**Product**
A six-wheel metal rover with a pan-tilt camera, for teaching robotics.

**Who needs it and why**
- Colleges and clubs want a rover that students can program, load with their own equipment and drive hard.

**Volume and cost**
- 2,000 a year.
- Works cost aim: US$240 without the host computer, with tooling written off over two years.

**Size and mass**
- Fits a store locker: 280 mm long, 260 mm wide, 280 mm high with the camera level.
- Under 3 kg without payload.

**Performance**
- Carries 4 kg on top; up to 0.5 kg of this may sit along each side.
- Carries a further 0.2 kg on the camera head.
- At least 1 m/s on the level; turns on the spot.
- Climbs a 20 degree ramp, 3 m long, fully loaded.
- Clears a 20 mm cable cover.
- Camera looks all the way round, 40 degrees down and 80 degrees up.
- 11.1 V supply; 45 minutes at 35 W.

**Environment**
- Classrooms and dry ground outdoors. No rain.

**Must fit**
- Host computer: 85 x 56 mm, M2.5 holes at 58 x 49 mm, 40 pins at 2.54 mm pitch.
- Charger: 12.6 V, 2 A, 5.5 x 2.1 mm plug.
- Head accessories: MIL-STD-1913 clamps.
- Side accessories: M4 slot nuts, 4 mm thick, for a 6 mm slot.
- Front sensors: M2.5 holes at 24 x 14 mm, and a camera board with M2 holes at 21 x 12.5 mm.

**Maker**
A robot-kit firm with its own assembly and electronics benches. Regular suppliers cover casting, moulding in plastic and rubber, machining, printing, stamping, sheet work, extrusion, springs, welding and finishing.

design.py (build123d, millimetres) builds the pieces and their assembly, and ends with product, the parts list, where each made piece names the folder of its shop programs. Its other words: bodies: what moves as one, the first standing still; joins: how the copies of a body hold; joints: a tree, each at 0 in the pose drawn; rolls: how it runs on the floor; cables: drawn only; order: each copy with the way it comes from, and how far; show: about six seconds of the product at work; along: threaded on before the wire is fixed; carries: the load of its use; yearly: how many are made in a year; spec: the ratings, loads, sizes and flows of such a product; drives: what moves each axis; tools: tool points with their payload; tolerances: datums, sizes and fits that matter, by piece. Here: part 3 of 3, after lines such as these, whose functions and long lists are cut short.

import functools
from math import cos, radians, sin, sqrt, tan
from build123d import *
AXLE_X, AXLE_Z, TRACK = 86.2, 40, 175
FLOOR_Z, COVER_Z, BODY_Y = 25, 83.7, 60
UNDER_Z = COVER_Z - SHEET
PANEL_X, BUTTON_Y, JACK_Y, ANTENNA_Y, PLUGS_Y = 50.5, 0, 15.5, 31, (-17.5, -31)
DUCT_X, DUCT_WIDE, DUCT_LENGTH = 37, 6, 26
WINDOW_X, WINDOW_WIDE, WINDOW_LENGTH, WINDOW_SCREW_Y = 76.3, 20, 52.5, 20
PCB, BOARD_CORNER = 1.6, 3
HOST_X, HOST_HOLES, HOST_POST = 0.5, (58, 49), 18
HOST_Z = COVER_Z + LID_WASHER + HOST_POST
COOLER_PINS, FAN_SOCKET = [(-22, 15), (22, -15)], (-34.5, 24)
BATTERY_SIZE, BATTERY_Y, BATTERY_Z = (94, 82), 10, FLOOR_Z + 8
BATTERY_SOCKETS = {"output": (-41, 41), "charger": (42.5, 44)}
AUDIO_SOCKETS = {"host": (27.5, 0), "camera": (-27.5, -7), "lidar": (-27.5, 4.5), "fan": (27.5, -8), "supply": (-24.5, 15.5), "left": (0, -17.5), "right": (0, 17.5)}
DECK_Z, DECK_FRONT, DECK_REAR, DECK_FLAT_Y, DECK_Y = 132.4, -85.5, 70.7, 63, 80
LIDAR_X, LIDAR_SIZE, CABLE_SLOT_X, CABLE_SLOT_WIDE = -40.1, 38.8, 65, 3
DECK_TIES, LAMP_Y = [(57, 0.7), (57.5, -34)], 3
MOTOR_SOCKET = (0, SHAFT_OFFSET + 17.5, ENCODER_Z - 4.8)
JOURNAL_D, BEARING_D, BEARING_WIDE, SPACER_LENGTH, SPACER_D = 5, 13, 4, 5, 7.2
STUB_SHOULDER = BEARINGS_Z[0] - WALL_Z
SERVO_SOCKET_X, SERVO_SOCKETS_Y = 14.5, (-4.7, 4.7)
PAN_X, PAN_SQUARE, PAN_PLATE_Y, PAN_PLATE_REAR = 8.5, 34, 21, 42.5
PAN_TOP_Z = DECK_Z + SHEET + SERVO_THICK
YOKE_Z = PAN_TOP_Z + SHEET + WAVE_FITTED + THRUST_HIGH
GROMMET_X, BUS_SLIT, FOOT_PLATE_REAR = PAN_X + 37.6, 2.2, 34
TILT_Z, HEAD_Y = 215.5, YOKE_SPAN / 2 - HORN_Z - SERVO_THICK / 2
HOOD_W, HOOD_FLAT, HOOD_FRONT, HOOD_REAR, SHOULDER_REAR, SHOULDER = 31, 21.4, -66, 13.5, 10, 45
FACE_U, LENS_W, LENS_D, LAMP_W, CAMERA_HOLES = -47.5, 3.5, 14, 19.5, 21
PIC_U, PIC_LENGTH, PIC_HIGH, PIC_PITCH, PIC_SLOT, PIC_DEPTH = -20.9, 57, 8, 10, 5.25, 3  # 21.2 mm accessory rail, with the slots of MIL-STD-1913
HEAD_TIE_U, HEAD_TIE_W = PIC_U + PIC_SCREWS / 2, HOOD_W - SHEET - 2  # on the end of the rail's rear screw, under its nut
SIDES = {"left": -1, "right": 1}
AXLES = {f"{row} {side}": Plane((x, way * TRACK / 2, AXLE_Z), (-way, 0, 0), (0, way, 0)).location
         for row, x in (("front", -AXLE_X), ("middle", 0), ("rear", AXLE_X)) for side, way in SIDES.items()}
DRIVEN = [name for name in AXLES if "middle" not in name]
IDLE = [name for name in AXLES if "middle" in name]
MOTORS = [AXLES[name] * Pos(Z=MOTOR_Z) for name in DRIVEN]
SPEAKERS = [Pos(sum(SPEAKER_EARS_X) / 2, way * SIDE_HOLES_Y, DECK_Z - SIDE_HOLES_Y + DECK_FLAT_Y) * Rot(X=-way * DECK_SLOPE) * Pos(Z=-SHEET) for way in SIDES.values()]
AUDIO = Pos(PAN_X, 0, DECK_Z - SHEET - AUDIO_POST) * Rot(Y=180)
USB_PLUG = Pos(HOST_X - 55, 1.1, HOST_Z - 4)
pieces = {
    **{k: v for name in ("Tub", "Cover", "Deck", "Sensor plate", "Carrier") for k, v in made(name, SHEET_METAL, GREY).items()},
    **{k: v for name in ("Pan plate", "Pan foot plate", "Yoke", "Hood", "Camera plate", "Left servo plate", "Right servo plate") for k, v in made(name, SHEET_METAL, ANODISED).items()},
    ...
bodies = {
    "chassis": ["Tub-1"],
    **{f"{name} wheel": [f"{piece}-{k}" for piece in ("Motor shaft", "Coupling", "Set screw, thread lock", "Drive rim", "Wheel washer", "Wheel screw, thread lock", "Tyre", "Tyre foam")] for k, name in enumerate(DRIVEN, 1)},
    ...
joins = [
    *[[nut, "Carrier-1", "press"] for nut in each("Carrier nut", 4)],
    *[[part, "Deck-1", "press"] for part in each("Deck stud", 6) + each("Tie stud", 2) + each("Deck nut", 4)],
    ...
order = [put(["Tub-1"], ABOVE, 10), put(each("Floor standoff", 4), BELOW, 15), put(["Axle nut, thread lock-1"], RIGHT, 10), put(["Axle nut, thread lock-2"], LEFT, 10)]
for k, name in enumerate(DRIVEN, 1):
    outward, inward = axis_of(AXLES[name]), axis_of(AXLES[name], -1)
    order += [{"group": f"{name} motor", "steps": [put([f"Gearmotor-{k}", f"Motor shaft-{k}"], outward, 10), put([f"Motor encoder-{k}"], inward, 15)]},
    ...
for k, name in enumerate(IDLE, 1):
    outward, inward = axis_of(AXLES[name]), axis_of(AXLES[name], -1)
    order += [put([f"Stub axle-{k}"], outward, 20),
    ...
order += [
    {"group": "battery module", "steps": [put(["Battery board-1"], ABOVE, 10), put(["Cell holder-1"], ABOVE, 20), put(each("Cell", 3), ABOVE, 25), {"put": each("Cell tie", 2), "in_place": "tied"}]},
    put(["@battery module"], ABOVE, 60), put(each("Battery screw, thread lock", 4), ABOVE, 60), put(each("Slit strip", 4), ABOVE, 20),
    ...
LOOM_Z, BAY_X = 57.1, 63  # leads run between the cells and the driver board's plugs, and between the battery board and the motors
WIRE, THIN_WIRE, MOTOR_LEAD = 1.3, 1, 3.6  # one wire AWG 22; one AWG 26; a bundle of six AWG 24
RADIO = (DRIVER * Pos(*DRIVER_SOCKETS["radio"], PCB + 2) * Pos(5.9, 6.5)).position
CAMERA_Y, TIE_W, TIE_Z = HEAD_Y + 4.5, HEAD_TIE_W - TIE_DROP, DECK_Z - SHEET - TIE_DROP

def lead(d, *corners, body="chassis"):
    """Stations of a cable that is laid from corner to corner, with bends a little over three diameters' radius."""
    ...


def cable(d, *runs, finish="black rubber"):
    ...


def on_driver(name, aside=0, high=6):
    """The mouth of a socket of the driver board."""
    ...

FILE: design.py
def into_driver(name, aside=0, lane=LOOM_Z, high=6):
    """The last two corners of a lead that runs over the cells and up into a socket of the driver board."""
    x, y, z = on_driver(name, aside, high)
    return (x, y, lane), (x, y, z)


def on_battery(name, high, aside=0):
    x, y = BATTERY_SOCKETS[name]
    return x, y + aside, BATTERY_Z + PCB + high


def on_audio(name, out=0):
    """The mouth of a side-entry socket of the audio board, or a point so far in front of it."""
    x, y = AUDIO_SOCKETS[name]
    way = Vector(x, 0).normalized() if abs(x) > abs(y) else Vector(0, y).normalized()
    return tuple((AUDIO * Pos(Vector(x, y, PCB + 1.5) + way * (2.5 + out))).position)


def in_head(u, y, w):
    return PAN_X + u, y, TILT_Z + w


def motor_lead(name, place):
    """Out along its motor, down beside the gearbox and through the bay left of the cells, where the left ones turn back once more: 240 mm."""
    x, y, z = (place * Pos(MOTOR_SOCKET) * Pos(Y=1.8)).position
    way, socket, high = (1 if x > 0 else -1), on_driver(name), z + 11.4
    if y > 0:
        bay, lane, low = way * (BAY_X - 5), 45, AXLE_Z
        rest = [(bay, socket[1], low), (*socket[:2], low)]
    else:
        bay, lane, low, back = way * BAY_X, socket[1] + 7.3 * way, FLOOR_Z + 4.4, socket[2] - 11.5
        rest = [(-way * 19, lane, low), (-way * 19, lane, back), (way * 6, lane, back), (*socket[:2], back)]
    return cable(MOTOR_LEAD, lead(MOTOR_LEAD, (x, y, z), (x, y, high), (x, lane, high), (bay, lane, high - 4), (bay, lane, low), *rest, socket))


def supply_wire(way):
    """Round the front of the driver board and in a loop over the battery board: 250 mm."""
    (x, y, z), socket = on_driver("supply", 2.5 * way, 2.6), on_battery("output", 10, -2.5 * way)
    turn, lane, high, low = -51 + 2.5 * way, socket[1], UNDER_Z - 4, socket[2] + 17
    return cable(2.4, lead(2.4, (x - 8.6, y, z), (turn, y, z), (turn, lane, z), (-30, lane, high), (28, lane, high), (28, lane, low), (socket[0], lane, low), socket),
                 finish="red plastic" if way > 0 else "black plastic")


def service_loop(x, pitch, y):
    """Down, up and down again behind the yoke: 215 mm of free lead from the head to the deck, of which full pan and tilt take 180."""
    low, high = PAN_TOP_Z + 10, PAN_TOP_Z + 52
    return [(x - 2 * pitch, y, high), (x - 2 * pitch, y, low), (x - pitch, y, low), (x - pitch, y, high), (x, y, high)]


def pan_wire(k):
    """One of the three wires from the pan servo, between deck and audio board and down the duct."""
    x, y, duct, under = PAN_X + SERVO_SOCKET_X, SERVO_SOCKETS_Y[0] + 2.5 * k, -10 + 1.5 * k, DECK_Z - 8
    return cable(WIRE, lead(WIRE, (x, y, DECK_Z + 5), (x, y, under), (33, duct + 7.8, under), (41.5, duct + 7.8, under), (41.5, duct + 7.8, 113), (DUCT_X, duct, 100), (DUCT_X, duct, LOOM_Z + 2.5),
                            *into_driver("pan", 2.5 * k, LOOM_Z + 2.5)))


def tilt_wire(k):
    """One of the three wires from the tilt servo: out of the back of the head, through grommet and tie, and down the duct."""
    u, w, y, deck = -SERVO_SOCKET_X + 1.3 * k, SERVO_SOCKETS_Y[1] + 2.5 * k, -2.6 - 1.4 * k, -0.6 - 1.3 * k
    return cable(WIRE, lead(WIRE, in_head(u, -10.8, w), in_head(u, -15.2, w), in_head(u, -15.2, 15.6), in_head(u, y, 15.6), in_head(-7, y, TIE_W), in_head(HEAD_TIE_U + 3, y, TIE_W), body="head"),
                 lead(WIRE, *service_loop(54.6, 8.3, y), (54.6, y, DECK_Z + 18), (GROMMET_X, -1.3 * k, DECK_Z + 8), (GROMMET_X, -1.3 * k, TIE_Z), (52, deck, TIE_Z), (65, deck, TIE_Z),
                      (65, deck, TIE_Z - 8.3), (47, -3 - 1.5 * k, TIE_Z - 8.3), (DUCT_X, -3 - 1.5 * k, 94), (DUCT_X, -3 - 1.5 * k, LOOM_Z), *into_driver("tilt", -2.5 * k)))


# Rails
#   11.1 V (9.3, where the controller counts the battery as empty, to 12.6), 3.2 A at work and 14.9 A at most (wheels 7.2, servos 5.4, converter 2.1, lamps 0.2): three 20 A cells, XT30 plugs (15 A, 30 A at peak) and AWG 16.
#     The protector trips at 17 A and resets itself; the 20 A fuse only backs it up
#   5 V, 5 A: converter on the driver board; 2.9 A at most to the host through its 40 pins, and 1.1 A to the audio board by a lead of its own behind a resettable fuse
#   3.3 V, 0.8 A: regulator on the driver board, for controller, encoders, display and inertial sensor (with 1.8 V for its bus)
#   12.6 V, 2 A: charger, through the jack to the battery board, where a resettable fuse trips by the 4 A that the cells take, and a supply that is reversed or over 13.6 V is shut out
# Loads and inputs
#   four wheel motors, 0.45 A rated and 1.8 A stalled: one DRV8874 bridge each (6 A at peak), which limits at 1.9 A, by PH plugs (2 A) and six wires AWG 24
#   four Hall encoders: controller inputs, by the same leads
#   pan and tilt servos, 2.7 A stalled, with their angle sensors: each has its own socket (3 A), resettable fuse and three wires AWG 22 on the one bus
#   lamp, 0.13 A: switched output of the driver board behind a resettable fuse, by the lamp lead
#   camera, 0.2 A: hub on the audio board, by the camera lead; the USB lead to the host carries data only
#   both speakers, 0.72 A together: amplifier on the audio board; fan: the host's own socket; display: I2C socket; antenna: coaxial lead to the controller
#   power button: it carries only the gate current of the main switch on the driver board; it is the stop, and cuts all drives. There are no brakes.
# Like sockets have like pins, so a swapped lead does no harm. Driver board: button PicoBlade 2, lamps ZH 2, audio supply PH 2, display PH 4, motors PH 6, servos 5267.
#   Audio board: supply PH 2, speakers SH 2, USB SH 4, spare fan GH 2, lidar GH 4
# The lamp's contacts go into their plug after the lead is threaded through its grommet.
# The leads between tub and top are long enough to stand the top beside the tub
# Plugs at the boards are not drawn, and each lead ends at the mouth of its socket
cables = [
    *[motor_lead(name, place) for name, place in zip(DRIVEN, MOTORS)],
    *[supply_wire(way) for way in (-1, 1)],
    *[cable(THIN_WIRE, lead(THIN_WIRE, (PANEL_X, BUTTON_Y + 2.5 * way, COVER_Z - 21), (PANEL_X, BUTTON_Y + 2.5 * way, 58.4), (42, 2.3 + 0.7 * way, 58.4), (35, 2.3 + 0.7 * way, 60), (8, 2.3 + 0.7 * way, 60),
                       *[(x - 0.6 * way, y, z) for x, y, z in into_driver("button", lane=60, high=4.2)]), finish="red plastic") for way in (-1, 1)],
    cable(2, lead(2, (PANEL_X, JACK_Y, COVER_Z - 13), (PANEL_X, JACK_Y, 63.5), (55, 30, 63.5), (55, 52, 63.5), (-46, 52, 63.5), (-46, 52, 50), (25, 52, 50),
                  (*on_battery("charger", 7)[:2], 50), on_battery("charger", 7))),
    cable(2, lead(2, (WINDOW_X, 0, UNDER_Z - 9), (WINDOW_X, 0, 66), (66, 0, 66), (58, 9, 66), (44, 9, 66), (20, 10, LOOM_Z), *into_driver("display"))),
    cable(1.1, lead(1.1, (PANEL_X, ANTENNA_Y, COVER_Z - 11), (PANEL_X, ANTENNA_Y, 63.5), (-15, ANTENNA_Y - 4, 63.5), (RADIO.X, RADIO.Y, 63.5), RADIO)),
    *[wire(k) for wire in (pan_wire, tilt_wire) for k in (-1, 0, 1)],
    cable(2, lead(2, in_head(FACE_U + 7, HEAD_Y, LAMP_W), in_head(-25, HEAD_Y, LAMP_W), in_head(-10, LAMP_Y - 0.5, TIE_W), in_head(HEAD_TIE_U + 3, LAMP_Y - 0.5, TIE_W), body="head"),
          lead(2, *service_loop(CABLE_SLOT_X + 2, 12.7, LAMP_Y), (CABLE_SLOT_X + 2, LAMP_Y, DECK_Z + 20), (CABLE_SLOT_X, LAMP_Y, DECK_Z + 8), (CABLE_SLOT_X, LAMP_Y, TIE_Z), (45, LAMP_Y, TIE_Z),
               (44, 6.5, 108), (DUCT_X, 6.5, 94), (DUCT_X, 6.5, LOOM_Z + 0.6), *into_driver("lamp", lane=LOOM_Z + 0.6, high=4.5))),
    cable(3, lead(3, in_head(FACE_U + 9, CAMERA_Y, LENS_W + 12.5), in_head(FACE_U + 9, CAMERA_Y, LENS_W + 22), in_head(-24, CAMERA_Y, LENS_W + 22), in_head(-10, CAMERA_Y, TIE_W),
                  in_head(HEAD_TIE_U + 3, CAMERA_Y, TIE_W), body="head"),
          [["chassis", [110.5, 1, 165], [0, -0.25, -1]], ["chassis", [99, -18.5, 118], [-0.7, -0.6, -0.35]]],
          lead(3, (DECK_REAR - 2, DECK_TIES[1][1], TIE_Z), (41.5, DECK_TIES[1][1], TIE_Z), on_audio("camera", 14.1), on_audio("camera"))),
    cable(2, lead(2, on_audio("supply", 3.8), on_audio("supply", 12), (45, 14, 102), (DUCT_X, 11, 92), (DUCT_X, 11, 76), (42, 15, 66), (42, 17.8, LOOM_Z), *into_driver("audio"))),
    cable(3, lead(3, (USB_PLUG * Pos(-5, 0, 7)).position, (USB_PLUG.position.X - 5, USB_PLUG.position.Y, on_audio("host")[2]), on_audio("host"))),
    cable(1.2, lead(1.2, (HOST_X - 25, 10, HOST_Z - 9), (HOST_X + FAN_SOCKET[0], 10, HOST_Z - 9), (HOST_X + FAN_SOCKET[0], FAN_SOCKET[1], HOST_Z - 9), (HOST_X + FAN_SOCKET[0], FAN_SOCKET[1], HOST_Z - 4.3))),
    *[cable(1.5, lead(1.5, on_audio(side), on_audio(side, 28), (place * Pos(X=10, Z=-9)).position)) for side, place in zip(SIDES, SPEAKERS)],
]

product = {
    "name": "Six-wheel rover robot with pan-tilt camera",
    "yearly": 2000,
    "pieces": pieces,
    "bodies": bodies,
    "joins": joins,
    "joints": [
        *[{"name": f"{name} wheel", "type": "hinge", "on": "chassis", "moves": f"{name} wheel", "at": list(place.position), "axis": [0, -1, 0]} for name, place in AXLES.items()],
        # The ranges of pan and tilt are limits stored in the servos; just beyond either end of the tilt, the hood meets the yoke
        {"name": "pan", "type": "hinge", "on": "chassis", "moves": "yoke", "at": [PAN_X, 0, YOKE_Z], "axis": [0, 0, 1], "range": [-180, 180]},
        {"name": "tilt", "type": "hinge", "on": "yoke", "moves": "head", "at": [PAN_X, 0, TILT_Z], "axis": [0, 1, 0], "range": [-45, 90]},
    ],
    "drives": [
        *[{"joint": f"{name} wheel", "by": [f"Gearmotor-{k}", f"Motor shaft-{k}"], "rated": 0.15, "peak": 0.6, "speed": 1860} for k, name in enumerate(DRIVEN, 1)],
        {"joint": "pan", "by": ["Servo-1", "Pan horn-1"], "rated": 0.98, "peak": 2.94, "speed": 270},
        {"joint": "tilt", "by": ["Servo-2", "Tilt horn-1"], "rated": 0.98, "peak": 2.94, "speed": 270},
    ],
    "rolls": {"along": [-1, 0, 0], "wheels": [[f"{name} wheel", f"Tyre-{k}"] for k, name in enumerate(DRIVEN + IDLE, 1)]},
    "tools": [{"on": "Accessory rail-1", "at": [PAN_X + PIC_U, HEAD_Y, TILT_Z + HOOD_W + PIC_HIGH - PIC_DEPTH], "payload_kg": 0.2}],
    "carries": [{"on": ["Deck-1"], "newtons": 40}],
    "tolerances": {"Stub axle": {"features": [{"at": [JOURNAL_D / 2, 0, STUB_SHOULDER + BEARING_WIDE], "size": "h6"}]}},
    "cables": cables,
    "order": order,
    "show": [{"move": {"roll": 300}, "seconds": 1.5}, {"move": {"pan": 110, "tilt": 20}, "seconds": 1}, {"move": {"pan": -110, "tilt": -35}, "seconds": 1.5},
             {"move": {"pan": 0, "tilt": 75}, "seconds": 1}, {"move": {"tilt": 0, "roll": 0}, "seconds": 1.5}],
    "spec": {"size": [252.4, 230.4, 254.5], "grams": 2251, "volts": 11.1, "watts": 35, "run_hours": 0.75},
}
